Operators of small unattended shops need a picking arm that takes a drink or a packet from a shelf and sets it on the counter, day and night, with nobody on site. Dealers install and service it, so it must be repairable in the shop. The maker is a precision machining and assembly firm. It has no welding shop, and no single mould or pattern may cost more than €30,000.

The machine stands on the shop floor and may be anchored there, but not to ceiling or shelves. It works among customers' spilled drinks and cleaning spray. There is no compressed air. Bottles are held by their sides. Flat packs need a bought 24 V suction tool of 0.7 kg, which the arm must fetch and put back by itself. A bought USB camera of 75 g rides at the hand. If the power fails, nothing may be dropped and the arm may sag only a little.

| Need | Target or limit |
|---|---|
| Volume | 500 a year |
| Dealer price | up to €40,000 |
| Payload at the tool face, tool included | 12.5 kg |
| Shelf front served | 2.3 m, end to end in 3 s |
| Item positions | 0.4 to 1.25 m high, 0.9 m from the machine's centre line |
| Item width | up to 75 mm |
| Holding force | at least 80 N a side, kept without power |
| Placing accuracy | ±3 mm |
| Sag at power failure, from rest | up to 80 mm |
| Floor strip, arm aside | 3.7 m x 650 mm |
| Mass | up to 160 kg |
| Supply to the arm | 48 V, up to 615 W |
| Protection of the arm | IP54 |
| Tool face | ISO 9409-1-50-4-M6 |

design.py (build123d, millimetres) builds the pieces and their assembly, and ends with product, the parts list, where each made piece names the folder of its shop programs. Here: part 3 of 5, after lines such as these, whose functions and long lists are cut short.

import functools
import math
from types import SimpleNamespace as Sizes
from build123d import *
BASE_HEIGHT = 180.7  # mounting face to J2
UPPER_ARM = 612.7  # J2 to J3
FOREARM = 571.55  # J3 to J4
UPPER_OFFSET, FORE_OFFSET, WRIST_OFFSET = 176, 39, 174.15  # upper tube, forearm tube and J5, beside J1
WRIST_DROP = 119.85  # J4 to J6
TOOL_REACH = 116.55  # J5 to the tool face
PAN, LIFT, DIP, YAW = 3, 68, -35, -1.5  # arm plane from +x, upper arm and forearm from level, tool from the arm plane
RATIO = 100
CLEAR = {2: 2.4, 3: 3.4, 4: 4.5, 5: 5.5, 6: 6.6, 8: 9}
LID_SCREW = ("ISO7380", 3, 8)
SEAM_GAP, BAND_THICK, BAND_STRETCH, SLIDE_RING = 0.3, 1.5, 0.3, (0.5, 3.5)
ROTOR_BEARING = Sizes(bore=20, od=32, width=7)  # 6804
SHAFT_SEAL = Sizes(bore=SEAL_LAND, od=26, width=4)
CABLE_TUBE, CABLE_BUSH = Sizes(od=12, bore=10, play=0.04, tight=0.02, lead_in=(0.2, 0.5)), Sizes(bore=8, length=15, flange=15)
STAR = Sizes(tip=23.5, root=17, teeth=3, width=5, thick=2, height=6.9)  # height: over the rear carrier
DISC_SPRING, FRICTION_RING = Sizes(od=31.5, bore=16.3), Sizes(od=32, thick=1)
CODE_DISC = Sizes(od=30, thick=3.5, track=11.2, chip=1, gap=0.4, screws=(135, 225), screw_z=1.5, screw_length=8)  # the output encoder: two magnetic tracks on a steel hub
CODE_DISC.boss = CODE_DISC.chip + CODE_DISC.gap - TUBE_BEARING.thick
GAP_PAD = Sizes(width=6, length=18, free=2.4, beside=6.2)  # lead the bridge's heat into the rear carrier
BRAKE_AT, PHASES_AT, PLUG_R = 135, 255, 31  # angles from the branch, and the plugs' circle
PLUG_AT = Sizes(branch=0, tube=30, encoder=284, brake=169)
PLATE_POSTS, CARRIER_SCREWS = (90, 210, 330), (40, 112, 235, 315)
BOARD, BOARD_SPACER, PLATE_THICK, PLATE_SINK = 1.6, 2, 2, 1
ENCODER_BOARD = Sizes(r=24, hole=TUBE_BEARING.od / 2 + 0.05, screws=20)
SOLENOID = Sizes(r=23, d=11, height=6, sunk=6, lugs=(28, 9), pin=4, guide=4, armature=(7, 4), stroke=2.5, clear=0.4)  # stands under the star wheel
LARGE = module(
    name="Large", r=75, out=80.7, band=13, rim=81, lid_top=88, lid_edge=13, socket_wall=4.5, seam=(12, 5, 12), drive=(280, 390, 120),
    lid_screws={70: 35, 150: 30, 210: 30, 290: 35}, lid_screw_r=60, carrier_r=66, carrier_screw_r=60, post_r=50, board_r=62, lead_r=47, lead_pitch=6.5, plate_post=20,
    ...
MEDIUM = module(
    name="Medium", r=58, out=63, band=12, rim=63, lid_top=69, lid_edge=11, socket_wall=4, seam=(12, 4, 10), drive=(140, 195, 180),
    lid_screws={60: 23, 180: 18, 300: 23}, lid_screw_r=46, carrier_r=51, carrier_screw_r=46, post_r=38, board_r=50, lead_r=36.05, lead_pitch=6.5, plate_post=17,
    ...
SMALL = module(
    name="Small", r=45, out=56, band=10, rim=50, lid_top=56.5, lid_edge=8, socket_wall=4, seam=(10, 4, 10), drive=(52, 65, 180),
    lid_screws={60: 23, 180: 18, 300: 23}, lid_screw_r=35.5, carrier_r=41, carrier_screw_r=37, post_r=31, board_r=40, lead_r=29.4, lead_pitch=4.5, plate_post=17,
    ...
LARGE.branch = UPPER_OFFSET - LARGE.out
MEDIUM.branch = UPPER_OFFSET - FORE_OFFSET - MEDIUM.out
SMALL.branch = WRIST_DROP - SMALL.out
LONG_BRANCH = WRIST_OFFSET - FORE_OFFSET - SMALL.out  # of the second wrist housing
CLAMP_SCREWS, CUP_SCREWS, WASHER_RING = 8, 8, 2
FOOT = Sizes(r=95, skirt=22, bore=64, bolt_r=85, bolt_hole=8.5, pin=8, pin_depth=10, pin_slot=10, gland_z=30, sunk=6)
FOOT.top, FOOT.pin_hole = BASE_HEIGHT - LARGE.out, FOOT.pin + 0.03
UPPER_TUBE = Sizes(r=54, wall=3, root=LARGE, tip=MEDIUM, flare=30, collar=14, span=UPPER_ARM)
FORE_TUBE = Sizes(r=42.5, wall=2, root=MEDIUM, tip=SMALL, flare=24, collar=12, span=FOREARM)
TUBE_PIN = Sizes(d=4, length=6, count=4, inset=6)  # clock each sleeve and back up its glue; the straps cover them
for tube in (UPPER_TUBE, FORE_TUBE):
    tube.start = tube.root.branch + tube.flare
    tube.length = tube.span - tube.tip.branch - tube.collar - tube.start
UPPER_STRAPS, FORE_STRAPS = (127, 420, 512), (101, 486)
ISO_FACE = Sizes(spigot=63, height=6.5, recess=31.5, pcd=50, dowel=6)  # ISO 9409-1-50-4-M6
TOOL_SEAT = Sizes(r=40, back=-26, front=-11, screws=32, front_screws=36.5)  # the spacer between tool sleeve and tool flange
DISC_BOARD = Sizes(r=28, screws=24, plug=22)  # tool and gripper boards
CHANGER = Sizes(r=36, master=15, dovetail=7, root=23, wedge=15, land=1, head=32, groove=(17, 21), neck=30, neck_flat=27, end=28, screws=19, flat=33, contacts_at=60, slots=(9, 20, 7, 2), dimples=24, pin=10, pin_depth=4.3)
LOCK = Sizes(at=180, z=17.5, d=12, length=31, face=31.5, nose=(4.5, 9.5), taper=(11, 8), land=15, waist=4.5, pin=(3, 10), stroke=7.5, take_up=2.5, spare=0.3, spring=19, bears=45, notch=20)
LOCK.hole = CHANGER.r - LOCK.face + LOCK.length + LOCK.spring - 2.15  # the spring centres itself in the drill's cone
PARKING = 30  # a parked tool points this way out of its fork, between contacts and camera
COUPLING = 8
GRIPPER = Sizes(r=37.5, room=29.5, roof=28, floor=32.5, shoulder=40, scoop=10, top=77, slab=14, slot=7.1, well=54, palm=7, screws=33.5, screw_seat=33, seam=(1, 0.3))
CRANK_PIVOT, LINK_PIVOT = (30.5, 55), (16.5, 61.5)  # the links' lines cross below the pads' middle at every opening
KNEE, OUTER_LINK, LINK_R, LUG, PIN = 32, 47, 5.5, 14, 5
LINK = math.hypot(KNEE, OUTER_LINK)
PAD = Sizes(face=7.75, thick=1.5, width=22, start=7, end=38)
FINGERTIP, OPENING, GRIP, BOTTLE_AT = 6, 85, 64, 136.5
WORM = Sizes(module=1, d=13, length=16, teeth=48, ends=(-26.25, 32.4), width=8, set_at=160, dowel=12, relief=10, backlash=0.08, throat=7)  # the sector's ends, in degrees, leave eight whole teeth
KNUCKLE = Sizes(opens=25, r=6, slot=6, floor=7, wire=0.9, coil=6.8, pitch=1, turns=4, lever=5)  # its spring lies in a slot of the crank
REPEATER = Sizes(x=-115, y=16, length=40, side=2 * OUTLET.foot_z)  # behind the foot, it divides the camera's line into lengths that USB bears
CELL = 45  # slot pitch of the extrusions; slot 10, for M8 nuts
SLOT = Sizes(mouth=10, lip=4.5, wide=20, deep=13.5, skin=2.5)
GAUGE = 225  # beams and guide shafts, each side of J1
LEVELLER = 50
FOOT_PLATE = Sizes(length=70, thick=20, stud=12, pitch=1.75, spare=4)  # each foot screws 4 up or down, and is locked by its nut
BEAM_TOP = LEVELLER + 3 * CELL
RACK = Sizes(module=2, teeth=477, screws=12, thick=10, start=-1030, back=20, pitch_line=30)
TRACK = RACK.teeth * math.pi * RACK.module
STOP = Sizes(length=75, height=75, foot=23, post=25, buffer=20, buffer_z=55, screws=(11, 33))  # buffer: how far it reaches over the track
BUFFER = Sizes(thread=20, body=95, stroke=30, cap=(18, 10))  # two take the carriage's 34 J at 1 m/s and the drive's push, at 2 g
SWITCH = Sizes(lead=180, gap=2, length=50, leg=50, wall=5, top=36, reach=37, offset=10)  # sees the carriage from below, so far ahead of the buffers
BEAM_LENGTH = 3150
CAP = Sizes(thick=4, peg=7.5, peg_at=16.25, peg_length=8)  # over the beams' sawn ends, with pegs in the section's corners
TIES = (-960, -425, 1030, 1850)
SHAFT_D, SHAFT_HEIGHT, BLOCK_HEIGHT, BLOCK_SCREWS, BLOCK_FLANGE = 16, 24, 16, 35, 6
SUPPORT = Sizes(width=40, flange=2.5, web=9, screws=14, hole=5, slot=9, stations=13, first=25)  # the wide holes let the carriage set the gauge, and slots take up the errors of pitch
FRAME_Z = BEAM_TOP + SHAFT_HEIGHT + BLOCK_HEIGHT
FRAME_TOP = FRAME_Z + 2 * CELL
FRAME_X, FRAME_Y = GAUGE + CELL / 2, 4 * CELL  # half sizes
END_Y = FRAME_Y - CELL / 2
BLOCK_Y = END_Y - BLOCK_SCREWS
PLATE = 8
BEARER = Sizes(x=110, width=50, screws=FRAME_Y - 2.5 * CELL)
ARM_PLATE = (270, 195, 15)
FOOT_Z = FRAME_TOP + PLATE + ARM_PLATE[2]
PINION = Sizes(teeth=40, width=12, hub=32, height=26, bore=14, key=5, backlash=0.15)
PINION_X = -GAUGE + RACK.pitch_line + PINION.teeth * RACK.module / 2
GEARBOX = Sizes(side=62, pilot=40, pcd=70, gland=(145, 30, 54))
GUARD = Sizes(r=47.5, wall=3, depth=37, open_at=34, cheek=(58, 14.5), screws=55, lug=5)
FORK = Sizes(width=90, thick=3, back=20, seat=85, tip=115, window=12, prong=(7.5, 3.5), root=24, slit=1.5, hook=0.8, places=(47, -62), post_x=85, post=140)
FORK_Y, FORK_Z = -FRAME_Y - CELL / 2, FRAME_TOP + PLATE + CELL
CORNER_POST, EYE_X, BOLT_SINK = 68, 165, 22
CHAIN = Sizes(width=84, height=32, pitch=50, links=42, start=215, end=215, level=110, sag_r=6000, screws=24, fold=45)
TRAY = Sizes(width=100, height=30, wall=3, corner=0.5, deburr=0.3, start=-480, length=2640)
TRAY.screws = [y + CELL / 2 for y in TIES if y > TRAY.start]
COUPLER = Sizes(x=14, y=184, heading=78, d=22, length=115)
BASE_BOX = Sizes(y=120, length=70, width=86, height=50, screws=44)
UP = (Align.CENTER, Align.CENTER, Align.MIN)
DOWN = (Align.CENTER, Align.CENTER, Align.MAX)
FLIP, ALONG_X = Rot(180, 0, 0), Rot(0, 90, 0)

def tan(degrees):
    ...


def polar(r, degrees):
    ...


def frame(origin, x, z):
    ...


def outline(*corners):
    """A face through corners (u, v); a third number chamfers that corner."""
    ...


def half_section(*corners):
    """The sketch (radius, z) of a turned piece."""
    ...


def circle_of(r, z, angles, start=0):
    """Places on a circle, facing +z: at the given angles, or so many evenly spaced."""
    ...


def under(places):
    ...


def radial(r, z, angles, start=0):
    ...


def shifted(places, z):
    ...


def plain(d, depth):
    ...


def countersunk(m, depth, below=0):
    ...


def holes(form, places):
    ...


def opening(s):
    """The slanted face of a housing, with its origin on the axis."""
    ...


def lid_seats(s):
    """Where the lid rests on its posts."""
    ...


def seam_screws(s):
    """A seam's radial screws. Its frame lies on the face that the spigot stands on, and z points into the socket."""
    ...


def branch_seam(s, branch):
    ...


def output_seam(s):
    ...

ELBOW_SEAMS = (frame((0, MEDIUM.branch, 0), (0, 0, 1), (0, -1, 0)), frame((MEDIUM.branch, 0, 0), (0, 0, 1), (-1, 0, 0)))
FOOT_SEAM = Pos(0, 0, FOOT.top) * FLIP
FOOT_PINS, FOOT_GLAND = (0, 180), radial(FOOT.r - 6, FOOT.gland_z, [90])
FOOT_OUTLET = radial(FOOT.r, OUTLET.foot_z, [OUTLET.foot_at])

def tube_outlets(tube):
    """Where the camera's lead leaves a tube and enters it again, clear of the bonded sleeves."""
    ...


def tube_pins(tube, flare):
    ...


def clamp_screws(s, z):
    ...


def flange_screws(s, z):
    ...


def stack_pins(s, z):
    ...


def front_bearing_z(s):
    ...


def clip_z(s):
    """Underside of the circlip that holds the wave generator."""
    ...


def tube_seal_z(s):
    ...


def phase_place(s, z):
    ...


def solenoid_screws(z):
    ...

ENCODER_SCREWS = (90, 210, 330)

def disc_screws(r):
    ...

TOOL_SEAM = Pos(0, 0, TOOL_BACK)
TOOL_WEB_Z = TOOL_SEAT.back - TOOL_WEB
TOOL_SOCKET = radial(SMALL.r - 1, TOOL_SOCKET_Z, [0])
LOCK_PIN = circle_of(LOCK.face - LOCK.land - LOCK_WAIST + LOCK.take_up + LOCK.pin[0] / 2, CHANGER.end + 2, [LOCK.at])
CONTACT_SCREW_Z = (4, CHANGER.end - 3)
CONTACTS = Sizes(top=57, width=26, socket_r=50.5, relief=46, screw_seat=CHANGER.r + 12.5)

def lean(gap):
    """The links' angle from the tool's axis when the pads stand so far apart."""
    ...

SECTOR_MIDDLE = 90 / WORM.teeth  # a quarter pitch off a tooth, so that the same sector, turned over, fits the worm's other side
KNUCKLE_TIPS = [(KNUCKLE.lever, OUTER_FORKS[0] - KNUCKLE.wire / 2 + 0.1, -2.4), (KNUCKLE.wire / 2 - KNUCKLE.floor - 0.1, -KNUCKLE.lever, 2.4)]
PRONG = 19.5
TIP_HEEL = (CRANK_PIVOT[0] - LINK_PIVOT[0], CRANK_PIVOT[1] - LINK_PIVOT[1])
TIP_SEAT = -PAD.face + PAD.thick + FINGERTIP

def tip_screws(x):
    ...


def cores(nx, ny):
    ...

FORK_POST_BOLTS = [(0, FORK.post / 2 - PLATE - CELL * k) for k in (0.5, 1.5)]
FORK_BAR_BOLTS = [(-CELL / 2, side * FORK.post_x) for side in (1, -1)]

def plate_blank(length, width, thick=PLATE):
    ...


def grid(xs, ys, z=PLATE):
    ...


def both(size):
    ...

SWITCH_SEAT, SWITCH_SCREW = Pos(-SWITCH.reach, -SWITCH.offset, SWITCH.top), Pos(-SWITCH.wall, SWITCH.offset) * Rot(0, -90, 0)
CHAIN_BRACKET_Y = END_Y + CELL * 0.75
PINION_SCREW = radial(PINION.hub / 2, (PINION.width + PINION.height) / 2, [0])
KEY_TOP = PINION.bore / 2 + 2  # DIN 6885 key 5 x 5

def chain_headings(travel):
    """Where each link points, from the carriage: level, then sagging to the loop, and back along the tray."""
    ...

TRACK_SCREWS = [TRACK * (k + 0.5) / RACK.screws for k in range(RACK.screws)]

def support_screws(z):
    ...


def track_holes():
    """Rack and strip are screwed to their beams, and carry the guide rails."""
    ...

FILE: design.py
def make_rail_strip():
    with BuildPart() as strip:
        Box(SUPPORT.width, TRACK, RACK.thick, align=(Align.CENTER, Align.MIN, Align.MIN))
        track_holes()
    return strip.part


# ---------------------------------------------------------------- bought parts of the rail
def make_rack():
    m, pitch = RACK.module, math.pi * RACK.module
    teeth = [(RACK.pitch_line + rise, pitch * (k + 0.5) + way * (pitch / 4 - rise * tan(20))) for k in range(RACK.teeth) for way, rise in ((-1, -1.25 * m), (-1, m), (1, m), (1, -1.25 * m))]
    with BuildPart() as rack:
        extrude(outline((-RACK.back, 0), (teeth[0][0], 0), *teeth, (teeth[0][0], TRACK), (-RACK.back, TRACK)), RACK.thick)
        track_holes()
    return rack.part


def make_guide_rail():
    """A hardened shaft with an unbroken raceway, on a support that is screwed down by its flanges: through two holes in the middle, and slots toward the ends."""
    shoulder = RACK.thick + SUPPORT.flange
    side = [(SUPPORT.width / 2, RACK.thick), (SUPPORT.width / 2, shoulder), (SUPPORT.web / 2, shoulder), (SUPPORT.web / 2, SHAFT_HEIGHT)]
    with BuildPart() as rail:
        revolve(Pos(0, 0, SHAFT_HEIGHT) * outline((0, 0), (SHAFT_D / 2, 0, 1), (SHAFT_D / 2, TRACK, 1), (0, TRACK)), Axis((0, 0, SHAFT_HEIGHT), (0, 1, 0)))
        extrude(Plane.XZ * outline(*side, *[(-x, z) for x, z in side[::-1]]), -TRACK)
        spots = sorted(support_screws(shoulder), key=lambda spot: abs(spot.position.Y - TRACK / 2))
        holes(plain(SUPPORT.hole, SUPPORT.flange), spots[:2])
        with BuildSketch(*spots[2:]):
            SlotOverall(SUPPORT.slot, SUPPORT.hole, rotation=90)
        extrude(amount=-SUPPORT.flange, mode=Mode.SUBTRACT)
    return rail.part


def block_screws():
    return under(grid([0], both(BLOCK_SCREWS), BLOCK_HEIGHT - BLOCK_FLANGE))


def make_guide_block():
    with BuildPart() as block:
        with Locations((0, 0, BLOCK_HEIGHT)):
            Box(34, 2 * BLOCK_SCREWS + 22, BLOCK_FLANGE, align=DOWN)
            Box(34, 50, BLOCK_HEIGHT + 8.5, align=DOWN)
        Cylinder(SHAFT_D / 2 + 0.02, 50, rotation=(90, 0, 0), mode=Mode.SUBTRACT)
        Box(11, 50, 10, align=DOWN, mode=Mode.SUBTRACT)
        holes(countersunk(8, BLOCK_FLANGE), block_screws())
    return block.part


def make_slot_nut(m, places=(0,)):
    """Its slot runs along x, and the extrusion's face is z = 0."""
    half = [(4.85, 1.8), (4.85, 0), (7.5, 0), (7.5, -5), (5, -7.5)]
    with BuildPart() as nut:
        extrude(Plane.YZ * Pos(0, -SLOT.lip) * outline(*half, *[(-u, v) for u, v in half[::-1]]), places[-1] + 10, both=True)
        holes(plain(m, SLOT.deep), grid(places, [0], 0))
    return nut.part


def gusset_screws(cells, rows):
    """On both legs: the sole lies on z = 0 along +x, the back on x = 0."""
    spots = [(x + rows * CELL / 2 + (2 - rows) * 15, y) for x, y in cores(rows, cells)]
    return [Pos(u, y, PLATE) for u, y in spots], [Pos(PLATE, y, u) * ALONG_X for u, y in spots]


def make_gusset(cells, rows):
    leg, width = 88, cells * CELL - 2
    with BuildPart() as gusset:
        extrude(Plane.XZ * outline((0, 0), (leg, 0), (leg, PLATE), (PLATE, leg), (0, leg)), width / 2, both=True)
        with Locations((PLATE + leg / 2, 0, PLATE)):
            Box(leg, width - 10, leg, align=UP, mode=Mode.SUBTRACT)
        holes(plain(CLEAR[8], PLATE), sum(gusset_screws(cells, rows), []))
    return gusset.part


def make_levelling_foot():
    r, top = FOOT_PLATE.stud / 2, LEVELLER - FOOT_PLATE.spare
    with BuildPart() as foot:
        revolve(half_section((0, 0), (40, 0), (40, 6), (14, 10), (r, 10), (r, top, 1), (0, top)), Axis.Z)
        with BuildSketch(Plane.XY.offset(10)):
            RegularPolygon(8.5, 6, major_radius=False)
        extrude(amount=8)
        with BuildSketch(Pos(27, 0)):
            SlotCenterToCenter(54, 30)
        extrude(amount=6)
        holes(plain(11, 6), [Pos(54, 0, 6)])
    return foot.part


MOTOR_GLAND = Pos(GEARBOX.gland) * Rot(-90, 0, 0)


def make_rail_gearmotor():
    side = GEARBOX.side
    with BuildPart() as drive:
        with BuildSketch():
            RectangleRounded(side, side, 4)
        extrude(amount=86)
        Cylinder(GEARBOX.pilot / 2, 5, align=DOWN)
        with BuildSketch(Plane.YZ.offset(side / 2)):
            with Locations((0, GEARBOX.gland[2])):
                RectangleRounded(60, 60, 8)
        extrude(amount=165)
        holes(plain(6, 12), under(circle_of(GEARBOX.pcd / 2, 0, 4, 45)))
        holes(plain(16, 8), [MOTOR_GLAND])
        holes(plain(17.06, 25), [Pos(0, 0, -5) * FLIP])
    return drive.part


def make_rail_gearmotor_shaft():
    """From the pinion's lower face."""
    r, top = PINION.bore / 2 - 0.01, FRAME_Z + 20 - BEAM_TOP
    with BuildPart() as shaft:
        revolve(half_section((0, 0), (r, 0, 0.5), (r, PINION.height), (8.5, PINION.height), (8.5, top), (0, top)), Axis.Z)
        with Locations((KEY_TOP / 2, 0, 2)):
            Box(KEY_TOP, PINION.key - 0.03, 22, align=UP)
    return shaft.part


def make_base_connector():
    b = BASE_BOX
    with BuildPart() as box:
        plate_blank(b.width, b.length, b.height)
        plate_blank(30, 2 * b.screws + 18, 5)
        holes(plain(CLEAR[6], 5), grid([0], both(b.screws), 5))
    return box.part


def make_buffer():
    """Its body's front is z = 0."""
    b, (cap, height) = BUFFER, BUFFER.cap
    with BuildPart() as buffer:
        revolve(half_section((0, -b.body), (b.thread / 2, -b.body, 1), (b.thread / 2, 0, 1), (3, 0), (3, b.stroke), (cap / 2, b.stroke), (cap / 2, b.stroke + height, 1), (0, b.stroke + height)), Axis.Z)
    return buffer.part


def make_limit_switch():
    with BuildPart() as switch:
        Cylinder(4, SWITCH.length, align=DOWN)
    return switch.part

def make_end_cap(cells, thick):
    with BuildPart() as cap:
        plate_blank(CELL, cells * CELL, thick)
        chamfer(cap.edges().group_by(Axis.Z)[-1], 1)
        with Locations(*grid(both(CAP.peg_at), both(CAP.peg_at + (cells - 1) * CELL / 2), 0)):
            Box(CAP.peg, CAP.peg, CAP.peg_length, align=DOWN)
    return cap.part


def make_post_cap():
    blank = make_end_cap(1, 6)
    with BuildPart() as cap:
        add(blank)
        holes(plain(15, 4.6), [FLIP])
    return cap.part


def make_eye_bolt():
    with BuildPart() as bolt:
        revolve(half_section((0, -13), (4, -13), (4, 0), (10, 0), (10, 6, 2), (0, 6)), Axis.Z)
        with Locations((0, 0, 18.2)):
            Torus(14, 4, rotation=(90, 0, 0))
    return bolt.part


def make_cable_gland(m, thread, flats, height, lead):
    with BuildPart() as gland:
        revolve(half_section((0, -thread), (m / 2, -thread), (m / 2, height, 2), (0, height)), Axis.Z)
        with BuildSketch(Plane.XY, Plane.XY.offset(height / 2)):  # body and dome nut
            RegularPolygon(flats / 2, 6, major_radius=False)
        extrude(amount=height / 4)
        holes(plain(lead + 0.2, thread + height), [Pos(0, 0, height)])
    return gland.part


def make_arm_coupler():
    """The arm cable's plug and socket, mated."""
    r, h = COUPLER.d / 2, COUPLER.length / 2
    with BuildPart() as coupler:
        revolve(half_section((0, -h), (r - 3, -h), (r, -h + 12), (r, 10), (r + 1, 10), (r + 1, 24), (r - 1, 24), (r - 1, 27), (r, 27), (r, h - 12), (r - 3, h), (0, h)), Axis.Z)
    return coupler.part


COUPLER_HEIGHT = ARM_PLATE[2] + FOOT.gland_z


def make_coupler_clip():
    with BuildPart() as clip:
        revolve(half_section((0, -7), (3, -7), (3, 0), (6, 0), (6, COUPLER_HEIGHT - 10), (0, COUPLER_HEIGHT - 10)), Axis.Z)
        with Locations(Pos(0, 0, COUPLER_HEIGHT) * ALONG_X):
            Cylinder(COUPLER.d / 2 + 1.5, 13)
            Cylinder(COUPLER.d / 2, 13, mode=Mode.SUBTRACT)
    return clip.part


# ================================================================ assembly
PLACES, BODIES, JOINS, JOINTS, COUPLES, DRIVES, LOOPS, SPRINGS, STOPS, FOLLOWERS, SCREWS = {}, {"rail": []}, [], [], [], [], [], [], [], [], {}
WORLD = Location()


def point(place, *p):
    return [round(c, 4) for c in (place * Pos(*p or (0, 0, 0))).position]


def way(place, *v):
    return [round(c, 6) for c in (place * Pos(*v or (0, 0, 1))).position - place.position]


def copies(name, body, *places):
    """Adds copies of a piece to a body, and gives their names."""
    names = [f"{name}-{len(PLACES.get(name, [])) + k + 1}" for k in range(len(places))]
    PLACES.setdefault(name, []).extend(places)
    BODIES.setdefault(body, []).extend(names)
    return names


def join(these, those, how):
    JOINS.extend([a, b, how] for a in these for b in those)
    return these


def put(names, place=None, side=(0, 0, 1), travel=160):
    return {"put": names, "from": way(place, *side), "travel": travel} if place else {"put": names}


def group(name, steps, *how):
    return [{"group": name, "steps": steps}, put([f"@{name}"], *how)]


def each(names, places, travel):
    """Steps for pieces that go in along their own z; those that are parallel go in together."""
    sides = {}
    for name, place in zip(names, places):
        sides.setdefault(tuple(round(c, 4) + 0 for c in way(place)), (place, []))[1].append(name)
    return [put(same, place, travel=travel) for place, same in sides.values()]


def screws(standard, m, length, body, place, spots, sunk=2):
    name = {"ISO4762": "Cap", "ISO7380": "Button", "ISO7380-2": "Flanged button", "ISO10642": "Countersunk", "ISO4026": "Set"}[standard] + f" screw M{m}x{length}"
    SCREWS[name], places = (standard, m, length), [place * p for p in spots]
    return each(copies(name, body, *places), places, length + sunk)


def through_tray(xs, ys):
    nuts = under(grid(xs, ys, TIE_TOP))
    return screws("ISO7380", 6, 16, "rail", WORLD, grid(xs, ys, TIE_TOP + TRAY.wall + 5), 32) + each(copies("Nut M6", "rail", *nuts), nuts, 12)


def hinge(name, on, moves, place, axis=(0, 0, 1), **more):
    JOINTS.append({"name": name, "type": "hinge", "on": on, "moves": moves, "at": point(place), "axis": way(place, *axis), **more})


ABOVE, BELOW = (0, 0, 1), (0, 0, -1)
ALONG_Y, ACROSS = Rot(90, 0, 0), frame((0, 0, 0), (0, 1, 0), (1, 0, 0))  # extrusions along the rail, and across it


def nutted(name, body, place, length, nuts):
    """An extrusion, and its slot nuts (name, place), slid in from one end."""
    steps = [put(copies(name, body, place))]
    for nut, at in sorted(nuts, key=lambda n: (place.inverse() * n[1]).position.Z):
        steps.append(put(copies(nut, body, at), place, ABOVE, round(length / 2 - (place.inverse() * at).position.Z + 40)))
    return steps


def top_slot(x, y, z, along=(0, 1, 0), face=ABOVE):
    return frame((x, y, z), along, face)


# ---------------------------------------------------------------- rail
TRACK_END = RACK.start + TRACK
TIE_TOP, INNER_FACE = LEVELLER + CELL, GAUGE - CELL / 2
SWITCH_PLACES = [Pos(INNER_FACE, y + SWITCH.offset, BEAM_TOP - CELL / 2) for y in (RACK.start + STOP.buffer + SWITCH.lead, TRACK_END - STOP.buffer - SWITCH.lead)]
SWITCH_FACE = SWITCH_SEAT * Pos(0, 0, FRAME_Z - SWITCH.gap - BEAM_TOP + CELL / 2 - SWITCH.top)
STOP_PLACES = [Pos(x, y, BEAM_TOP) * Rot(0, 0, turn) for y, turn in ((RACK.start, 180), (TRACK_END, 0)) for x in both(GAUGE)]


def build_rail():
    body, steps = "rail", []
    gussets = [frame((side * INNER_FACE, y, TIE_TOP), (-side, 0, 0), ABOVE) for side in (-1, 1) for y in TIES]
    corners = [frame((side * INNER_FACE, y + end * CELL, TIE_TOP - CELL / 2), (-side, 0, 0), (0, end, 0)) for side in (-1, 1) for y in TIES for end in (-1, 1)]
    sole, back = (spots[0] * Pos(0, 0, -PLATE) for spots in gusset_screws(1, 1))
    beams = []
    for side in (-1, 1):
        x = side * GAUGE
        nuts = [("Slot nut M5", top_slot(x, RACK.start + y, BEAM_TOP)) for y in TRACK_SCREWS]
        nuts += [("Slot nut M8", p * Pos(0, y) * Rot(0, 0, 90)) for p in STOP_PLACES if p.position.X == x for y in STOP.screws]
        nuts += [("Double slot nut", top_slot(x, y, LEVELLER, face=BELOW)) for y in TIES]
        nuts += [("Slot nut M8", p * back) for p in corners if p.position.X * side > 0]
        nuts += [("Double slot nut", top_slot(side * INNER_FACE, y, TIE_TOP + k * CELL, face=(-side, 0, 0))) for y in TIES for k in (0.5, 1.5)]
        nuts += [("Slot nut M8", top_slot(*point(p, 0, SWITCH.offset, 0), face=(-1, 0, 0))) for p in SWITCH_PLACES if side > 0]
        plates = grid([x], TIES, LEVELLER - FOOT_PLATE.thick)
        beam = [*nutted("Beam", body, Pos(x, RACK.start + TRACK / 2, BEAM_TOP - 1.5 * CELL) * ALONG_Y, BEAM_LENGTH, nuts), put(copies("Foot plate", body, *plates), WORLD, BELOW, 15),
                *screws("ISO7380", 8, 25, body, WORLD, [p * spot for p in plates for spot in under(grid([0], both(CELL / 2), 5))])]
        for y, plate in zip(TIES, plates):
            foot = copies("Levelling foot", body, Pos(x, y) * Rot(0, 0, 90 - 90 * side))
            beam += group(foot[0].lower(), [put(foot), put(copies("Foot nut", body, plate * FLIP), WORLD, ABOVE, 25)], WORLD, BELOW, 20)
        beams.append(beam)
    steps += beams[0]
    for k, y in enumerate(TIES):
        nuts = [("Double slot nut", top_slot(x, y + dy, TIE_TOP, (1, 0, 0))) for x in both(INNER_FACE - CELL) for dy in both(CELL / 2)]
        nuts += [("Slot nut M8", p * sole) for p in corners if abs(p.position.Y - y) < 2 * CELL] + [("Slot nut M4", top_slot(0, y + CELL / 2, TIE_TOP, (1, 0, 0)))] * (y > TRAY.start)
        steps += group(f"tie {k + 1}", nutted("Tie", body, Pos(0, y, TIE_TOP - CELL / 2) * ACROSS, 2 * INNER_FACE, nuts), WORLD)
    steps += group("near beam", beams[1], WORLD, (1, 0, 0))
    for name, places, cells in (("Gusset", gussets, 2), ("Corner bracket", corners, 1)):
        steps.append(put(copies(name, body, *places), WORLD))
        steps += screws("ISO7380", 8, 20, body, WORLD, [p * spot for p in places for spot in sum(gusset_screws(cells, cells), [])], 70)
    for k, beam in enumerate(PLACES["Beam"]):
        ends = [beam * Rot(turn, 0, 0) * Pos(0, 0, BEAM_LENGTH / 2) for turn in (0, 180)]
        steps += each(join(copies("Beam cap", body, *ends), [f"Beam-{k + 1}"], "press"), ends, 15)  # their pegs are ribbed
    tracks = grid(both(GAUGE), [RACK.start], BEAM_TOP)
    steps.append(put(copies("Rack", body, tracks[0]) + copies("Rail strip", body, tracks[1]), WORLD, ABOVE, 20))
    steps += screws("ISO10642", 5, 20, body, WORLD, [p * spot for p in tracks for spot in grid([0], TRACK_SCREWS, RACK.thick - 0.2)])
    steps.append(put(copies("Low guide rail", body, *tracks), WORLD, ABOVE, 40))
    steps += screws("ISO7380-2", 4, 12, body, WORLD, [p * spot for p in tracks for spot in support_screws(RACK.thick + SUPPORT.flange)])
    steps.append(put(copies("Chain tray", body, Pos(0, 0, TIE_TOP)), WORLD))
    floor = Pos(0, 0, TIE_TOP + TRAY.wall)
    steps += screws("ISO10642", 4, 14, body, floor, grid([0], TRAY.screws, 0))
    steps.append(put(copies("Base connector", body, floor * Pos(0, BASE_BOX.y)), WORLD))
    return steps + through_tray([0], [BASE_BOX.y + y for y in both(BASE_BOX.screws)])


def build_stops():
    steps = [put(copies("Stop block", "rail", *STOP_PLACES), WORLD)]
    steps += screws("ISO4762", 8, 35, "rail", WORLD, [p * spot for p in STOP_PLACES for spot in grid([0], STOP.screws, STOP.foot)])
    for name, y, turn, travel in (("Buffer", BUFFER.stroke + BUFFER.cap[1] - STOP.buffer, 90, 70), ("Buffer nut", STOP.length, -90, 45)):
        places = [p * Pos(0, y, STOP.buffer_z) * Rot(turn, 0, 0) for p in STOP_PLACES]
        steps += each(copies(name, "rail", *places), places, travel)
    for k, p in enumerate(SWITCH_PLACES):
        steps += [put(copies("Switch bracket", "rail", p), WORLD, (-1, 0, 0), 20), *screws("ISO7380", 8, 16, "rail", p, [SWITCH_SCREW], 70),
                  *group(f"switch {k + 1}", [put(copies("Limit switch", "rail", p * SWITCH_FACE)), put(copies("Switch nut", "rail", p * SWITCH_SEAT), WORLD, ABOVE, 30)], WORLD, ABOVE, 30),
                  put(copies("Switch nut", "rail", p * SWITCH_SEAT * Pos(0, 0, -SWITCH.wall) * FLIP), WORLD, BELOW, 25)]
    return steps


BEARER_GUSSETS = [frame((x, end * (FRAME_Y - CELL), FRAME_TOP), (0, -end, 0), BELOW) for x in both(BEARER.x) for end in (-1, 1)]  # carry the arm plate to the end members


def build_arm_seat():
    """The arm plate is bolted through its bearers to four gussets."""
    body, deck = "carriage", Pos(0, 0, FRAME_TOP)
    outer, inner = ([p * spot for p in BEARER_GUSSETS] for spot in gusset_screws(1, 2)[0])
    return [put(copies("Bearer", body, *grid(both(BEARER.x), [0], FRAME_TOP)), WORLD), *screws("ISO10642", 8, 20, body, deck, grid(both(BEARER.x), both(END_Y))), *screws("ISO7380", 8, 16, body, WORLD, outer, 70),
            put(copies("Arm plate", body, deck * Pos(0, 0, PLATE)), WORLD), *screws("ISO7380", 8, 35, body, WORLD, grid(both(BEARER.x), both(BEARER.screws), FOOT_Z - 7)),
            *each(copies("Nut M8", body, *inner), inner, 30), put(join(copies("Foot pin", body, *circle_of(FOOT.bolt_r, FOOT_Z - 12, FOOT_PINS)), ["Arm plate-1"], "press"), WORLD, ABOVE, 20)]


def build_carriage():
    body, middle = "carriage", FRAME_Z + CELL
    members = []
    for name, side, x in (("Far member", -1, -GAUGE), ("Near member", 1, FRAME_X - CELL)):
        nuts = [("Double slot nut", top_slot(side * FRAME_X, y, middle + z, face=(side, 0, 0))) for y in both(2 * CELL) for z in both(CELL / 2)]
        nuts += [("Slot nut M8", top_slot(side * GAUGE, y, FRAME_Z, face=BELOW)) for y in both(BLOCK_Y - BLOCK_SCREWS)]
        members.append(nutted(name, body, Pos(x, 0, middle) * ALONG_Y, 2 * (FRAME_Y - CELL), nuts))
    steps = members[0]
    for end, on_top in ((-1, [GAUGE]), (1, [GAUGE, EYE_X, *both(CELL / 2)])):
        nuts = [("Slot nut M8", top_slot(x, end * END_Y, FRAME_TOP, (1, 0, 0))) for x in (*both(BEARER.x), *on_top)]
        nuts += [(nut, top_slot(x, end * END_Y, FRAME_Z, (1, 0, 0), BELOW)) for nut, x in (("Slot nut M8", -GAUGE), ("Double slot nut", PINION_X), ("Slot nut M8", GAUGE))]
        nuts += [("Slot nut M8", top_slot(x, -FRAME_Y, middle + z, (1, 0, 0), (0, -1, 0))) for x in both(FORK.post_x) for z in both(CELL / 2) if end < 0]
        nuts += [("Slot nut M8", top_slot(x, end * (FRAME_Y - CELL), middle + z, (1, 0, 0), (0, -end, 0))) for x in both(BEARER.x) for z in both(CELL / 2)]
        steps += group(f"carriage end {'AB'[end > 0]}", nutted("End member", body, Pos(0, end * END_Y, middle) * ACROSS, 2 * FRAME_X, nuts), WORLD, (0, end, 0), 30)
    steps += group("near member", members[1], WORLD)
    plates = [frame((side * FRAME_X, end * (END_Y - CELL), middle), (0, end, 0), (side, 0, 0)) for side in (-1, 1) for end in (-1, 1)]
    steps += each(copies("Side plate", body, *plates), plates, 20)
    steps += screws("ISO7380", 8, 20, body, WORLD, [p * spot for p in plates for spot in grid((-CELL, 0), both(CELL / 2))])
    steps += screws("ISO7380", 8, 25, body, WORLD, [p * spot for p in plates for spot in grid([CELL], both(CELL / 2))])
    steps += [put(copies("Bearer gusset", body, *BEARER_GUSSETS), WORLD), *screws("ISO7380", 8, 20, body, WORLD, [p * spot for p in BEARER_GUSSETS for spot in gusset_screws(1, 2)[1]], 70)]
    steps += build_arm_seat()
    blocks = grid(both(GAUGE), both(BLOCK_Y), BEAM_TOP + SHAFT_HEIGHT)
    steps.append(put(copies("Guide block", body, *blocks), WORLD, BELOW, 30))
    steps += screws("ISO10642", 8, 16, body, WORLD, [p * spot for p in blocks for spot in block_screws()])
    seat, wheel = Pos(PINION_X, 0, FRAME_Z), Pos(PINION_X, 0, BEAM_TOP) * Rot(0, 0, -math.degrees(RACK.start % (math.pi * RACK.module) / (PINION.teeth * RACK.module / 2)))
    motor, shaft, pinion = copies("Rail gearmotor", body, seat), copies("Rail gearmotor shaft", "pinion", wheel), copies("Pinion", "pinion", wheel)
    steps += group("rail drive", [
        put(motor + shaft), put(copies("Motor gland", body, seat * MOTOR_GLAND), WORLD, (0, 1, 0), 10),
        put(copies("Motor plate", body, seat * Pos(0, 0, -PLATE)), WORLD, BELOW, 60), *screws("ISO7380", 6, 16, body, seat, under(circle_of(GEARBOX.pcd / 2, -PLATE, 4, 45)))], WORLD, BELOW)
    steps += screws("ISO7380", 8, 20, body, seat, under(grid(both(CELL / 2), both(END_Y), -PLATE)))
    JOINTS.append({"name": "rail", "type": "slide", "on": "rail", "moves": body, "at": [0, 0, FRAME_Z], "axis": [0, 1, 0], "range": RAIL_RANGE})
    hinge("pinion", body, "pinion", wheel)
    COUPLES.append({"follows": "pinion", "drive": "rail", "ratio": math.degrees(2 / (PINION.teeth * RACK.module)), "between": [pinion[0], "Rack-1"]})
    DRIVES.append({"joint": "rail", "by": motor + shaft, "rated": 300, "peak": 900, "speed": 1000, "brake": True})  # 1.27 N m x 10 x 0.94 on a radius of 40
    return [*group("carriage", steps, WORLD, (0, -1, 0), 1350), put(pinion, WORLD, BELOW, 40), *screws("ISO4026", 4, 6, "pinion", wheel, shifted(PINION_SCREW, -1)),
            {"put": copies("Pinion guard", body, seat * Pos(0, 0, -PLATE)), "path": [[26, 0, 0], [0, 0, -45]]},
            *screws("ISO7380", 5, 12, body, seat, under(grid([0], both(GUARD.screws), -PLATE - GUARD.lug)), 35)]


CHAIN_AT = [frame((0, CHAIN.start - CHAIN.pitch / 2, FRAME_TOP + PLATE + CHAIN.height / 2), (0, 1, 0), (1, 0, 0))]
CHAIN_BODIES = ["carriage", *[f"chain link {k + 1}" for k in range(CHAIN.links)], "rail"]


@functools.cache
def chain_folds(travel):
    headings = [0, *chain_headings(travel), -180]
    return [a - b for a, b in zip(headings, headings[1:])]


def build_chain():
    folds = chain_folds(0)
    for fold in folds:
        CHAIN_AT.append(CHAIN_AT[-1] * Pos(CHAIN.pitch, 0) * Rot(0, 0, -fold))
    for k in range(CHAIN.links, 0, -1):
        hinge(CHAIN_BODIES[k], CHAIN_BODIES[k + 1], CHAIN_BODIES[k], CHAIN_AT[k + 1], range=[round(-folds[k] - 0.1, 2), round(CHAIN.fold - folds[k], 1)], limp=True)
    LOOPS.append({"between": CHAIN_BODIES[1::-1], "at": point(CHAIN_AT[1]), "axis": [1, 0, 0]})
    ends = [copies("Chain end link", CHAIN_BODIES[k], place)[0] for k, place in ((0, CHAIN_AT[0]), (-1, CHAIN_AT[-1] * FLIP))]
    return [put(ends, WORLD, ABOVE, 40), *screws("ISO7380", 6, 12, "carriage", WORLD, grid(both(CHAIN.screws), [CHAIN.start], FRAME_TOP + PLATE + 5)),
            *through_tray(both(CHAIN.screws), [CHAIN.end]),
            *[{"put": copies("Chain link", body, place), "in_place": "opened"} for body, place in zip(CHAIN_BODIES[1:-1], CHAIN_AT[1:-1])]]  # the links' cheeks spring over the pins


PARKED_AT = Pos(FORK.places[0], FORK_Y - FORK.seat, FORK_Z + FORK.thick + CHANGER.groove[0]) * FLIP * Rot(0, 0, 90 - PARKING)
TOOL_PLUG = Rot(0, 0, CHANGER.contacts_at) * Pos(CONTACTS.socket_r, 0, CHANGER.end + 2.5) * Rot(0, 0, 90)


def build_deck():
    """What stands on the carriage."""
    body, deck = "carriage", Pos(0, 0, FRAME_TOP)
    steps = [put(copies("Chain bracket", body, deck * Pos(0, CHAIN_BRACKET_Y)), WORLD), *screws("ISO7380", 8, 20, body, deck, grid(both(CELL / 2), [END_Y]))]
    steps += build_chain()
    corner = deck * Pos(GAUGE, -END_Y, CORNER_POST)
    steps += [put(copies("Corner post", body, corner * Pos(0, 0, -CORNER_POST / 2)), WORLD), *screws("ISO7380", 8, 80, body, corner, [WORLD])]
    steps.append(put(join(copies("Post cap", body, corner), ["Corner post-1"], "press"), WORLD, ABOVE, 15))  # its pegs are ribbed
    steps += [put(copies("Tie block", body, deck * Pos(GAUGE, END_Y)), WORLD), *screws("ISO7380", 8, 30, body, deck, [Pos(GAUGE, END_Y, CELL / 2 - 4.5)])]
    steps.append(put(copies("Eye bolt", body, deck * Pos(EYE_X, END_Y)), WORLD, ABOVE, 15))
    posts = [Pos(x, FORK_Y, FRAME_TOP + PLATE - FORK.post / 2) * Rot(0, 0, 180) for x in both(FORK.post_x)]
    sunk = CELL / 2 - BOLT_SINK
    steps += [put(copies("Fork post", body, *posts), WORLD, (0, -1, 0), 30), *screws("ISO4762", 8, 35, body, WORLD, [p * Pos(x, sunk, z) * Rot(-90, 0, 0) for p in posts for x, z in FORK_POST_BOLTS], 30)]
    bar = Pos(0, -FRAME_Y, FORK_Z - CELL / 2) * ACROSS
    length, *nuts = nutted("Fork bar", body, bar, 2 * FORK.post_x + CELL, [("Double slot nut", top_slot(x, FORK_Y, FORK_Z, (1, 0, 0))) for x in FORK.places])
    steps += [put(length["put"], WORLD), *screws("ISO4762", 8, 35, body, bar, [Pos(x, sunk, z) * Rot(-90, 0, 0) for x, z in FORK_BAR_BOLTS], 30), *nuts]
    forks = grid(FORK.places, [FORK_Y], FORK_Z)
    steps += [put(copies("Tool fork", body, *forks), WORLD), *screws("ISO7380", 8, 16, body, WORLD, [p * spot for p in forks for spot in grid(both(CELL / 2), [0], FORK.thick)])]
    parked = PARKED_AT
    spare = [put(copies("Vacuum gripper", body, parked) + copies("Suction cup", body, parked * Pos(0, 0, CHANGER.end + 116))),
             *tool_plate("spare plate", body, parked, body, LOCK.stroke), *tool_contacts(body, parked), put(copies("Angle plug", body, parked * TOOL_PLUG), parked, ABOVE, 7)]
    join(["Changer plate-1"], ["Tool fork-1"], "snap")
    return steps + [{"group": "spare tool", "steps": spare}, put(["@spare tool"], WORLD, (0, -1, 0), 90)]


def tool_plate(name, body, tool, bolt_body, pressed=0):
    """A tool's changer plate with its bolt, screwed on. pressed: how far a fork holds the bolt in."""
    plate, bolt = copies("Changer plate", body, tool), tool * radial(LOCK.face - pressed, LOCK.z, [LOCK.at])[0]
    steps = [put(plate), put(copies("Pressed lock spring" if pressed else "Lock spring", body, bolt * Pos(0, 0, pressed - LOCK.length - LOCK.spring)), bolt, ABOVE, 60),
             put(copies("Lock bolt", bolt_body, bolt), bolt, ABOVE, 45), put(join(copies("Lock pin", body, tool * LOCK_PIN[0] * FLIP), plate, "press"), tool, ABOVE, 12)]
    return group(name, steps, tool, BELOW, 20) + screws("ISO4762", 5, 20, body, tool, under(circle_of(CHANGER.screws, CHANGER.master, 4, 45)))


def tool_contacts(body, tool):
    return [put(copies("Tool contacts", body, tool * Rot(0, 0, CHANGER.contacts_at)), tool * Rot(0, 0, CHANGER.contacts_at), (1, 0, 0), 30),
            *screws("ISO4762", 3, 16, body, tool, radial(CONTACTS.screw_seat, CONTACT_SCREW_Z[1], [CHANGER.contacts_at + 8]))]


# ---------------------------------------------------------------- arm
FOOT_AT = Pos(0, 0, FOOT_Z)
SHOULDER_AT = FOOT_AT * Pos(0, 0, BASE_HEIGHT) * Rot(0, 0, PAN)
UPPER_AT = SHOULDER_AT * Pos(0, UPPER_OFFSET, 0) * Rot(0, -LIFT, 0)
FORE_AT = UPPER_AT * Pos(UPPER_ARM, FORE_OFFSET - UPPER_OFFSET, 0) * Rot(0, LIFT - DIP, 0)
WRIST_1_AT = FORE_AT * Pos(FOREARM, WRIST_OFFSET - FORE_OFFSET, 0) * Rot(0, DIP, 0)
WRIST_2_AT = WRIST_1_AT * Pos(0, 0, -WRIST_DROP) * Rot(0, 0, YAW)
TOOL_AT = WRIST_2_AT * frame((TOOL_REACH, 0, 0), ABOVE, (1, 0, 0))
GRIPPER_AT = TOOL_AT * Pos(0, 0, CHANGER.end + COUPLING)
REPEATER_AT = FOOT_AT * Pos(REPEATER.x, REPEATER.y)


def axis(name, s, at, case, output, socket, angle, branch=None):
    """case, output: the bodies of housing and output flange; socket: the seam that the flange is screwed into; angle: from the stretched arm."""
    return Sizes(name=name, s=s, at=at, case=case, output=output, socket=socket, angle=angle, housing="Long wrist housing" if branch else f"{s.name} housing",
                 branch=at * branch_seam(s, branch or s.branch))


AT = [SHOULDER_AT * Rot(0, 0, 90), UPPER_AT * frame((0, 0, 0), (1, 0, 0), (0, 1, 0)), UPPER_AT * frame((UPPER_ARM, 0, 0), (-1, 0, 0), (0, 1, 0)),
      FORE_AT * frame((FOREARM, 0, 0), (-1, 0, 0), (0, -1, 0)), WRIST_1_AT * Rot(0, 0, -90), WRIST_2_AT * frame((0, 0, 0), ABOVE, (-1, 0, 0))]
J1 = axis("base", LARGE, AT[0], "shoulder", "carriage", FOOT_AT * FOOT_SEAM, PAN)
J2 = axis("shoulder", LARGE, AT[1], "upper arm", "shoulder", J1.branch, LIFT)
J3 = axis("elbow", MEDIUM, AT[2], "upper arm", "forearm", FORE_AT * ELBOW_SEAMS[0], DIP - LIFT)
J6 = axis("wrist 3", SMALL, AT[5], "second wrist", "tool", TOOL_AT * TOOL_SEAM, 0)
J5 = axis("wrist 2", SMALL, AT[4], "first wrist", "second wrist", J6.branch, YAW - 90, LONG_BRANCH)
J4 = axis("wrist 1", SMALL, AT[3], "forearm", "first wrist", J5.branch, -DIP)
AXES = (J1, J2, J3, J4, J5, J6)
POWER_PLUG, SIGNAL_PLUG, BRAKE_PLUG = (9, 12, 8), (4.5, 8, 4), (4, 3.4, 4)


def board_plug(s, which):
    return Rot(0, 0, which) * Pos(PLUG_R, 0, s.board_top)


def build_joint(j, positive):
    """One servo joint, built aside. positive: the way of its axis along the module's z."""
    s, n, case, out, rotor = j.s, j.s.name, j.case, j.output, f"{j.name} rotor"
    H, O = j.at, j.socket * output_seam(j.s).inverse()
    R = H * Rot(0, 0, BRAKE_AT)

    def at(place, z):
        return place * Pos(0, 0, z)

    def bearing(z):
        return copies("Rotor bearing outer ring", case, at(H, z)) + join(copies("Rotor bearing inner ring", rotor, at(R, z)), shaft, "press")

    housing, hub, shaft, tube = copies(j.housing, case, H), copies(f"{n} output hub", out, O), copies(f"{n} rotor shaft", rotor, R), copies(f"{n} cable tube", out, O)
    stack, magnets = copies(f"{n} stator", case, at(H, s.stack_z)), copies(f"{n} rotor", rotor, at(R, s.stack_z - 2))
    spline, cup, generator = copies(f"{n} circular spline", case, at(H, s.spline_z)), copies(f"{n} flexspline", out, at(O, s.cup_z)), copies(f"{n} wave generator", rotor, at(R, s.spline_z))
    front, clamp, board = copies(f"{n} front carrier", case, H), copies(f"{n} clamp ring", case, H), copies(f"{n} drive board", case, at(H, s.board_top - BOARD))
    encoder, star = copies("Encoder board", case, at(H, s.plate_z) * FLIP), copies("Star wheel", f"{j.name} clutch", at(R, s.star_z))
    solenoid, pin = copies("Brake solenoid", case, at(R, s.deck)), copies("Brake pin", f"{j.name} brake", R * Pos(SOLENOID.r, 0, s.deck + SOLENOID.height))
    pressed = s.star_z + STAR.thick + FRICTION_RING.thick
    springs = copies(f"{n} friction spring", rotor, *[at(R, pressed + k * s.spring.thick) for k in range(s.spring.count)])
    rings = copies("Friction ring", rotor, at(R, s.star_z - FRICTION_RING.thick), at(R, s.star_z + STAR.thick))
    rotor_steps = [
        put(shaft), {"put": copies("Tube seal", rotor, at(R, tube_seal_z(s))), "in_place": "opened"},  # folded, it springs open in its groove
        put(bearing(s.rear_bearing_z), H, ABOVE, 60), put(join(magnets, shaft, "glue"), H, BELOW), put(bearing(front_bearing_z(s)), H, BELOW, 40),
        *group(f"{j.name} front carrier", [put(front), put(join(copies("Shaft seal", case, at(H, s.front_z + 1 + SHAFT_SEAL.width) * FLIP), front, "press"), H, ABOVE, 20)], H, BELOW, 40),
        put(join(generator, shaft, "press"), H, BELOW, 20), put(copies("Circlip", rotor, at(R, clip_z(s))), H, BELOW, 5)]
    (kind, length, count), bearing_case = s.spline_screw, copies(f"{n} bearing case", case, H)
    gear_steps = [
        put(hub), put(join(tube, hub, "press"), H, ABOVE, 25),
        put(copies(f"{n} roller bearing outer ring", case, at(H, s.bearing_z)) + copies(f"{n} roller bearing inner ring", out, at(O, s.bearing_z)), H, BELOW, 25),
        put(bearing_case, H), put(cup, H), put(copies(f"{n} washer ring", out, at(O, s.cup_z + s.gear.boss_height)), H),
        *screws("ISO4762", *s.cup_screw, out, O, circle_of(s.gear.boss_pcd / 2, s.cup_z + s.gear.boss_height + WASHER_RING, CUP_SCREWS)),
        put(join(copies(f"{n} stack pin", case, *[H * p for p in stack_pins(s, s.front_z + s.front_plate - s.stack_pin)]), bearing_case, "press"), H, ABOVE, 30),
        put(spline, H), *group(f"{j.name} rotor group", rotor_steps, H), *screws(kind, s.m, length, case, H, circle_of(s.gear.pcd / 2, s.front_z + s.front_plate, count))]
    plugs = copies("Power plug", case, *[H * board_plug(s, a) for a in (PLUG_AT.branch, PLUG_AT.tube)])
    plugs += copies("Signal plug", case, H * board_plug(s, PLUG_AT.encoder)) + copies("Brake plug", case, H * board_plug(s, PLUG_AT.brake)) + copies(f"Motor plug {s.lead.plug} A", case, H * phase_place(s, s.board_top))
    posts, rear = [H * p for p in circle_of(s.post_r, s.deck, PLATE_POSTS)], copies(f"{n} rear carrier", case, H)
    steps = [
        put(housing), put(join(stack, housing, "glue") + copies(f"{n} end winding", case, at(H, s.stack_top), at(H, s.stack_z) * FLIP), H, BELOW),
        *group(f"{j.name} gear", gear_steps, H, BELOW),
        put(clamp, H, BELOW, 15), put(join(copies(f"{n} output seal", case, at(H, s.face)), clamp, "press"), H, BELOW, 10),
        *screws("ISO4762", s.m, s.clamp_screw, case, H, clamp_screws(s, s.face + s.m + 0.2)),
        *group(f"{j.name} flange", [put(copies(f"{n} output flange", out, O)), put(copies("Cable bush", out, at(O, s.bearing_z + 1)), H, ABOVE, 20)], H, BELOW, 20),
        *screws("ISO4762", *s.flange[1:], out, O, flange_screws(s, s.face - SEAM_GAP - s.web)),
        put(copies("Wave spring", case, at(H, s.rear_bearing_z + ROTOR_BEARING.width)), H, ABOVE, 60),
        put(rear, H, ABOVE, 60), *screws("ISO7380", 3, 10, case, H, circle_of(s.carrier_screw_r, s.deck, CARRIER_SCREWS)),
        put(copies("Board spacer", case, *posts) + join(copies("Gap pad", case, *[H * phase_place(s, s.deck) * Pos(x, 0) for x in both(GAP_PAD.beside)]), rear, "glue"), H, ABOVE, 50),
        *group(f"{j.name} board", [put(board), put(join(plugs, board, "solder"), H, ABOVE, 10)], H, ABOVE, 50),
        put(copies(f"Plate post {s.plate_post}", case, *shifted(posts, BOARD_SPACER + BOARD)), H, ABOVE, 50),
        put(join(copies("Motor encoder ring", rotor, at(R, s.deck + 0.2)), shaft, "glue"), H, ABOVE, 50),
        put(solenoid + pin, H, ABOVE, 50), *screws("ISO4762", 2, 6, case, R, solenoid_screws(s.deck + 1.5)),
        *[put([piece], H, ABOVE, 50) for piece in (rings[0], *star, rings[1], *springs, *copies("Clutch nut", rotor, at(R, s.nut_z)))],
        put(copies("Output encoder ring", out, at(H, s.disc_z)), H, ABOVE, 40),
        put([copies(f"Lid post {length}", case, H * Rot(0, 0, a) * Pos(s.lid_screw_r, 0, s.deck))[0] for a, length in s.lid_screws.items()], H, ABOVE, 50),
        *group(f"{j.name} rear plate", [
            put(encoder), put(join(copies("Signal plug", case, H * Rot(0, 0, PLUG_AT.encoder) * Pos(ENCODER_BOARD.screws, 0, s.plate_z - BOARD) * FLIP), encoder, "solder"), H, BELOW, 10),
            put(join(copies("Tube bearing", case, at(H, s.plate_z - BOARD)), encoder, "glue"), H, BELOW, 10),
            put(copies(f"{n} rear plate", case, at(H, s.plate_z)), H, ABOVE, 10), *screws("ISO4762", 2, 4, case, H, under(circle_of(ENCODER_BOARD.screws, s.plate_z - BOARD, ENCODER_SCREWS)))], H, ABOVE, 40),
        *screws("ISO7380", 3, 6, case, H, circle_of(s.post_r, s.plate_z + PLATE_THICK - PLATE_SINK, PLATE_POSTS)),
        *screws("ISO4026", 2, CODE_DISC.screw_length, out, at(H, s.disc_z), disc_screws((CABLE_TUBE.od - CABLE_TUBE.play) / 2 + CODE_DISC.screw_length)),
        put(join(copies("Cable bush", out, at(O, s.tube_top)), tube, "glue"), H, ABOVE, 40)]
    carried = j in (J1, J2)  # these housings turn with the link that they drive
    hinge(j.name, *((out, case) if carried else (case, out)), H, (0, 0, positive), range=[-360 - j.angle, 360 - j.angle])
    hinge(rotor, case, rotor, H, (0, 0, positive))
    hinge(f"{j.name} clutch", rotor, f"{j.name} clutch", at(H, s.star_z), holds_by=rings[1:] + star)
    JOINTS.append({"name": f"{j.name} brake", "type": "slide", "on": case, "moves": f"{j.name} brake", "at": point(R, SOLENOID.r, 0, s.deck + SOLENOID.height), "axis": way(R), "range": [0, SOLENOID.stroke]})
    COUPLES.append({"follows": rotor, "drive": j.name, "ratio": RATIO if carried else -RATIO, "between": generator + (spline if carried else cup), "unit": True})
    DRIVES.append({"joint": j.name, "by": stack + magnets, "rated": s.drive[0], "peak": s.drive[1], "speed": s.drive[2], "brake": True})
    DRIVES.append({"joint": f"{j.name} brake", "by": solenoid + pin, "rated": 2, "peak": 4, "speed": 200})
    return steps


def close_seam(s, body, seam, turning=True):
    steps = screws("ISO10642", *s.seam[1:], body, seam, shifted(seam_screws(s), -0.1))
    return steps + [{"put": copies(f"{s.name} {piece}", body, seam * Pos(0, 0, SEAM_GAP * turning)), "in_place": "opened"}  # the band is stretched over
                    for piece in ["slide ring"] * turning + ["band"]]


def tube_place(tube, place):
    return place * Pos(tube.start, 0, 0) * ALONG_X


def grommets(body, wall, place, outlets):
    """Each is opened round the camera's lead once that is threaded, and pushed into its hole."""
    places = [place * p for p in outlets]
    return each(join(copies("Camera grommet", body, *places), [wall], "press"), places, 10)

def build_tube(name, body, tube, place, root, tip):
    length = copies(f"{name} tube", body, tube_place(tube, place))
    steps = [put(length)]
    for piece, seam, flare in (("flare", root, tube.flare), ("collar", tip, tube.collar)):
        end, pins = copies(f"{name} tube {piece}", body, seam), [seam * p for p in shifted(tube_pins(tube, flare), -TUBE_PIN.length - 0.1)]
        steps += [put(join(end, length, "glue"), seam, ABOVE, 30), *each(join(copies("Tube pin", body, *pins), end, "press"), pins, 10)]
    return group(f"{name.lower()} tube", steps, root, BELOW, 30)


TOOL_BOARD_AT = TOOL_AT * Pos(0, 0, TOOL_WEB_Z - BOARD_SPACER) * FLIP
GRIPPER_BOARD_AT = GRIPPER_AT * Pos(0, 0, 1.5 + BOARD_SPACER)


def disc_board(name, place, plugs):
    board, spots = copies(name, "tool", place), circle_of(DISC_BOARD.screws, 0, 3, 60)
    fitted = [copies(plug, "tool", place * Pos(0, 0, BOARD) * at)[0] for plug, at in plugs]
    return [put(copies("Board spacer", "tool", *[place * p for p in shifted(spots, -BOARD_SPACER)]), place, ABOVE, 40),
            *group(name.lower(), [put(board), put(join(fitted, board, "solder"), place, ABOVE, 10)], place, ABOVE, 40), *screws("ISO7380", 3, 8, "tool", place, shifted(spots, BOARD))]


def build_tool_flange():
    T, body = TOOL_AT, "tool"
    return [put(copies("Tool sleeve", body, T)), put(copies("Tool spacer", body, T), T, ABOVE, 30), *screws("ISO4762", 4, 10, body, T, under(circle_of(TOOL_SEAT.screws, TOOL_WEB_Z, 6, 30))),
            put(copies("Tool flange", body, T), T, ABOVE, 20), *screws("ISO10642", 3, 10, body, T, circle_of(TOOL_SEAT.front_screws, -ISO_FACE.height, 8, 22.5)),
            *disc_board("Tool board", TOOL_BOARD_AT, [("Power plug", WORLD), ("Signal plug", Pos(DISC_BOARD.plug, 0))]),
            put(copies("Tool socket", body, T * TOOL_SOCKET[0]), T, (1, 0, 0), 12)]


def build_arm():
    steps = [put(copies("Foot", "carriage", FOOT_AT), WORLD), *screws("ISO4762", 8, 30, "carriage", FOOT_AT, circle_of(FOOT.bolt_r, FOOT.skirt + 1 - FOOT.sunk, 4, 45)),
             put(copies("Cable gland", "carriage", FOOT_AT * FOOT_GLAND[0]), WORLD, (0, 1, 0), 20)]
    clip = Pos(COUPLER.x, COUPLER.y, FRAME_TOP + PLATE) * Rot(0, 0, COUPLER.heading)
    steps += [put(copies("Coupler clip", "carriage", clip), WORLD, ABOVE, 20),
              put(join(copies("Arm coupler", "carriage", clip * Pos(0, 0, COUPLER_HEIGHT) * ALONG_X), ["Coupler clip-1"], "clamp"), clip, (1, 0, 0), 70)]
    for j, positive, seam, name in ((J1, 1, None, ""), (J2, -1, None, ""), (J3, -1, J2.branch, "Upper"), (J4, 1, FORE_AT * ELBOW_SEAMS[1], "Forearm"), (J5, 1, None, ""), (J6, -1, None, "")):
        if j is J4:
            steps += [put(copies("Elbow bend", "forearm", FORE_AT), J3.socket, ABOVE, 30), *close_seam(MEDIUM, "forearm", J3.socket)]
        if seam:
            tube, place = (UPPER_TUBE, UPPER_AT) if j is J3 else (FORE_TUBE, FORE_AT)
            steps += build_tube(name, j.case, tube, place, seam, j.branch) + close_seam(tube.root, j.case, seam, False)
        if j in (J1, J2):
            steps += group(f"{j.name} joint", build_joint(j, positive), j.at, ABOVE, 30) + close_seam(j.s, j.output, j.socket)
        else:
            steps += group(f"{j.name} joint", build_joint(j, positive), j.branch, ABOVE, 30) + close_seam(j.s, j.case, j.branch, not seam)
    for j in AXES:
        steps += [put(copies(f"{j.s.name} lid gasket", j.case, j.at * opening(j.s).location), j.at, ABOVE, 60), put(copies(f"{j.s.name} lid", j.case, j.at), j.at, ABOVE, 60),
                  *screws(*LID_SCREW, j.case, j.at, shifted(lid_seats(j.s), 2), 20)]
    for name, body, tube, place, spots in (("Upper", "upper arm", UPPER_TUBE, UPPER_AT, UPPER_STRAPS), ("Forearm", "forearm", FORE_TUBE, FORE_AT, FORE_STRAPS)):
        straps = copies(f"{name} strap", body, *[place * frame((x, 0, 0), ABOVE, (1, 0, 0)) for x in spots])
        steps.append({"put": join(straps, [f"{name} tube-1"], "tie"), "in_place": "tied"})  # cable ties, drawn tight in their ratchets
        steps += grommets(body, f"{name} tube-1", tube_place(tube, place), tube_outlets(tube))
    repeater = join(copies("Camera repeater", "carriage", REPEATER_AT), ["Arm plate-1"], "glue")  # by its acrylic foam pad
    return steps + grommets("carriage", "Foot-1", FOOT_AT, FOOT_OUTLET) + [put(repeater, WORLD, ABOVE, 20)]


# ---------------------------------------------------------------- changer, gripper, camera
LEAN = lean(GRIP)
CRANK_ANGLE = 90 - LEAN - math.degrees(math.atan2(OUTER_LINK, KNEE))
CONTACTS_AT = TOOL_AT * Rot(0, 0, CHANGER.contacts_at)
ANGLE_PLUGS = [TOOL_AT * TOOL_SOCKET[0] * Pos(0, 0, 3), CONTACTS_AT * Pos(CONTACTS.socket_r, 0, -0.5) * FLIP * Rot(0, 0, -60), TOOL_AT * TOOL_PLUG]


def build_finger(name, F, turned_over):
    crank, knuckle, inner, tip = f"{name} crank", f"{name} knuckle", f"{name} link", f"{name} tip"
    A, B = F * Pos(*CRANK_PIVOT) * Rot(0, 0, CRANK_ANGLE), F * Pos(*LINK_PIVOT) * Rot(0, 0, 90 - LEAN)
    C = F * Pos(*LINK_PIVOT) * Pos(*polar(LINK, 90 - LEAN))
    K, D, S = A * Pos(KNEE, 0) * Rot(0, 0, 90), C * Pos(*TIP_HEEL), A * Rot(0, 0, WORM.set_at)
    arm, sector = copies("Crank", crank, A), copies("Worm sector", crank, S * Rot(180 * turned_over, 0, 0) * Rot(0, 0, -SECTOR_MIDDLE))
    outer, link, blade = copies("Outer link", knuckle, K), copies("Inner link", inner, B), copies("Fingertip", tip, C)
    spring = copies("Knuckle spring", crank, A * Pos(KNEE, 0))

    def pin(body, place, into):
        return put(join(copies("Finger pin", body, place * Pos(0, 0, -GRIPPER.slab)), into, "press"), F, ABOVE, 45)

    hinge("grip" if name == "near" else crank, "tool", crank, A, range=[round(LEAN - lean(OPENING), 2), round(LEAN - lean(0), 2)], after={"bottle": 70})
    hinge(knuckle, crank, knuckle, K, range=[-KNUCKLE.opens, 0], after={"bottle": 70, "grip": KNUCKLE.opens})
    hinge(inner, "tool", inner, B)
    hinge(tip, inner, tip, C)
    LOOPS.append({"between": [tip, knuckle], "at": point(D), "axis": way(D)})
    FOLLOWERS.append({"joint": knuckle, "between": outer + arm, "toward": 1})
    STOPS.extend({"joint": knuckle, "at": at, "between": outer + arm} for at in (-KNUCKLE.opens, 0))
    SPRINGS.append({"copy": spring[0], "from": [crank, point(A * Pos(KNEE, 0), *KNUCKLE_TIPS[1])], "to": [knuckle, point(A * Pos(KNEE, 0), *KNUCKLE_TIPS[0])]})
    stubs = [B * Rot(turn, 0, 0) * Pos(0, 0, PRONG - 12) for turn in (0, 180)]
    return [{"group": crank, "steps": [put(arm), put(sector, S, (1, 0, 0), 30), put(join(copies("Sector pin", crank, S * Pos(WORM.dowel, 0, -LUG / 2)), arm + sector, "press"), F, ABOVE, 20)]},
            {"put": [f"@{crank}"], "path": [way(F, 4, 0, 0), way(F, 0, 50, 0)]}, pin("tool", A, ["Gripper body-1"]),
            put(spring, A, (1, 0, 0), 20), put(outer, K, (1, 0, 0), 20), pin(knuckle, K, outer),
            put(link, B, (1, 0, 0), 40), *each(join(copies("Link pin", "tool", *stubs), ["Gripper body-1"], "press"), stubs, 15),
            *group(tip, [put(copies("Tip link", tip, C)), put(blade, C, (-1, 0, 0), 10), *screws("ISO7380", 3, 10, tip, C, tip_screws(TIP_SEAT + 5)),
                         put(join(copies("Finger pad", tip, C * frame((-PAD.face, (PAD.start + PAD.end) / 2, 0), BELOW, (1, 0, 0))), blade, "glue"), C, (-1, 0, 0), 5)], F, (0, 1, 0), 25),
            pin(inner, C, link), pin(knuckle, D, outer)]
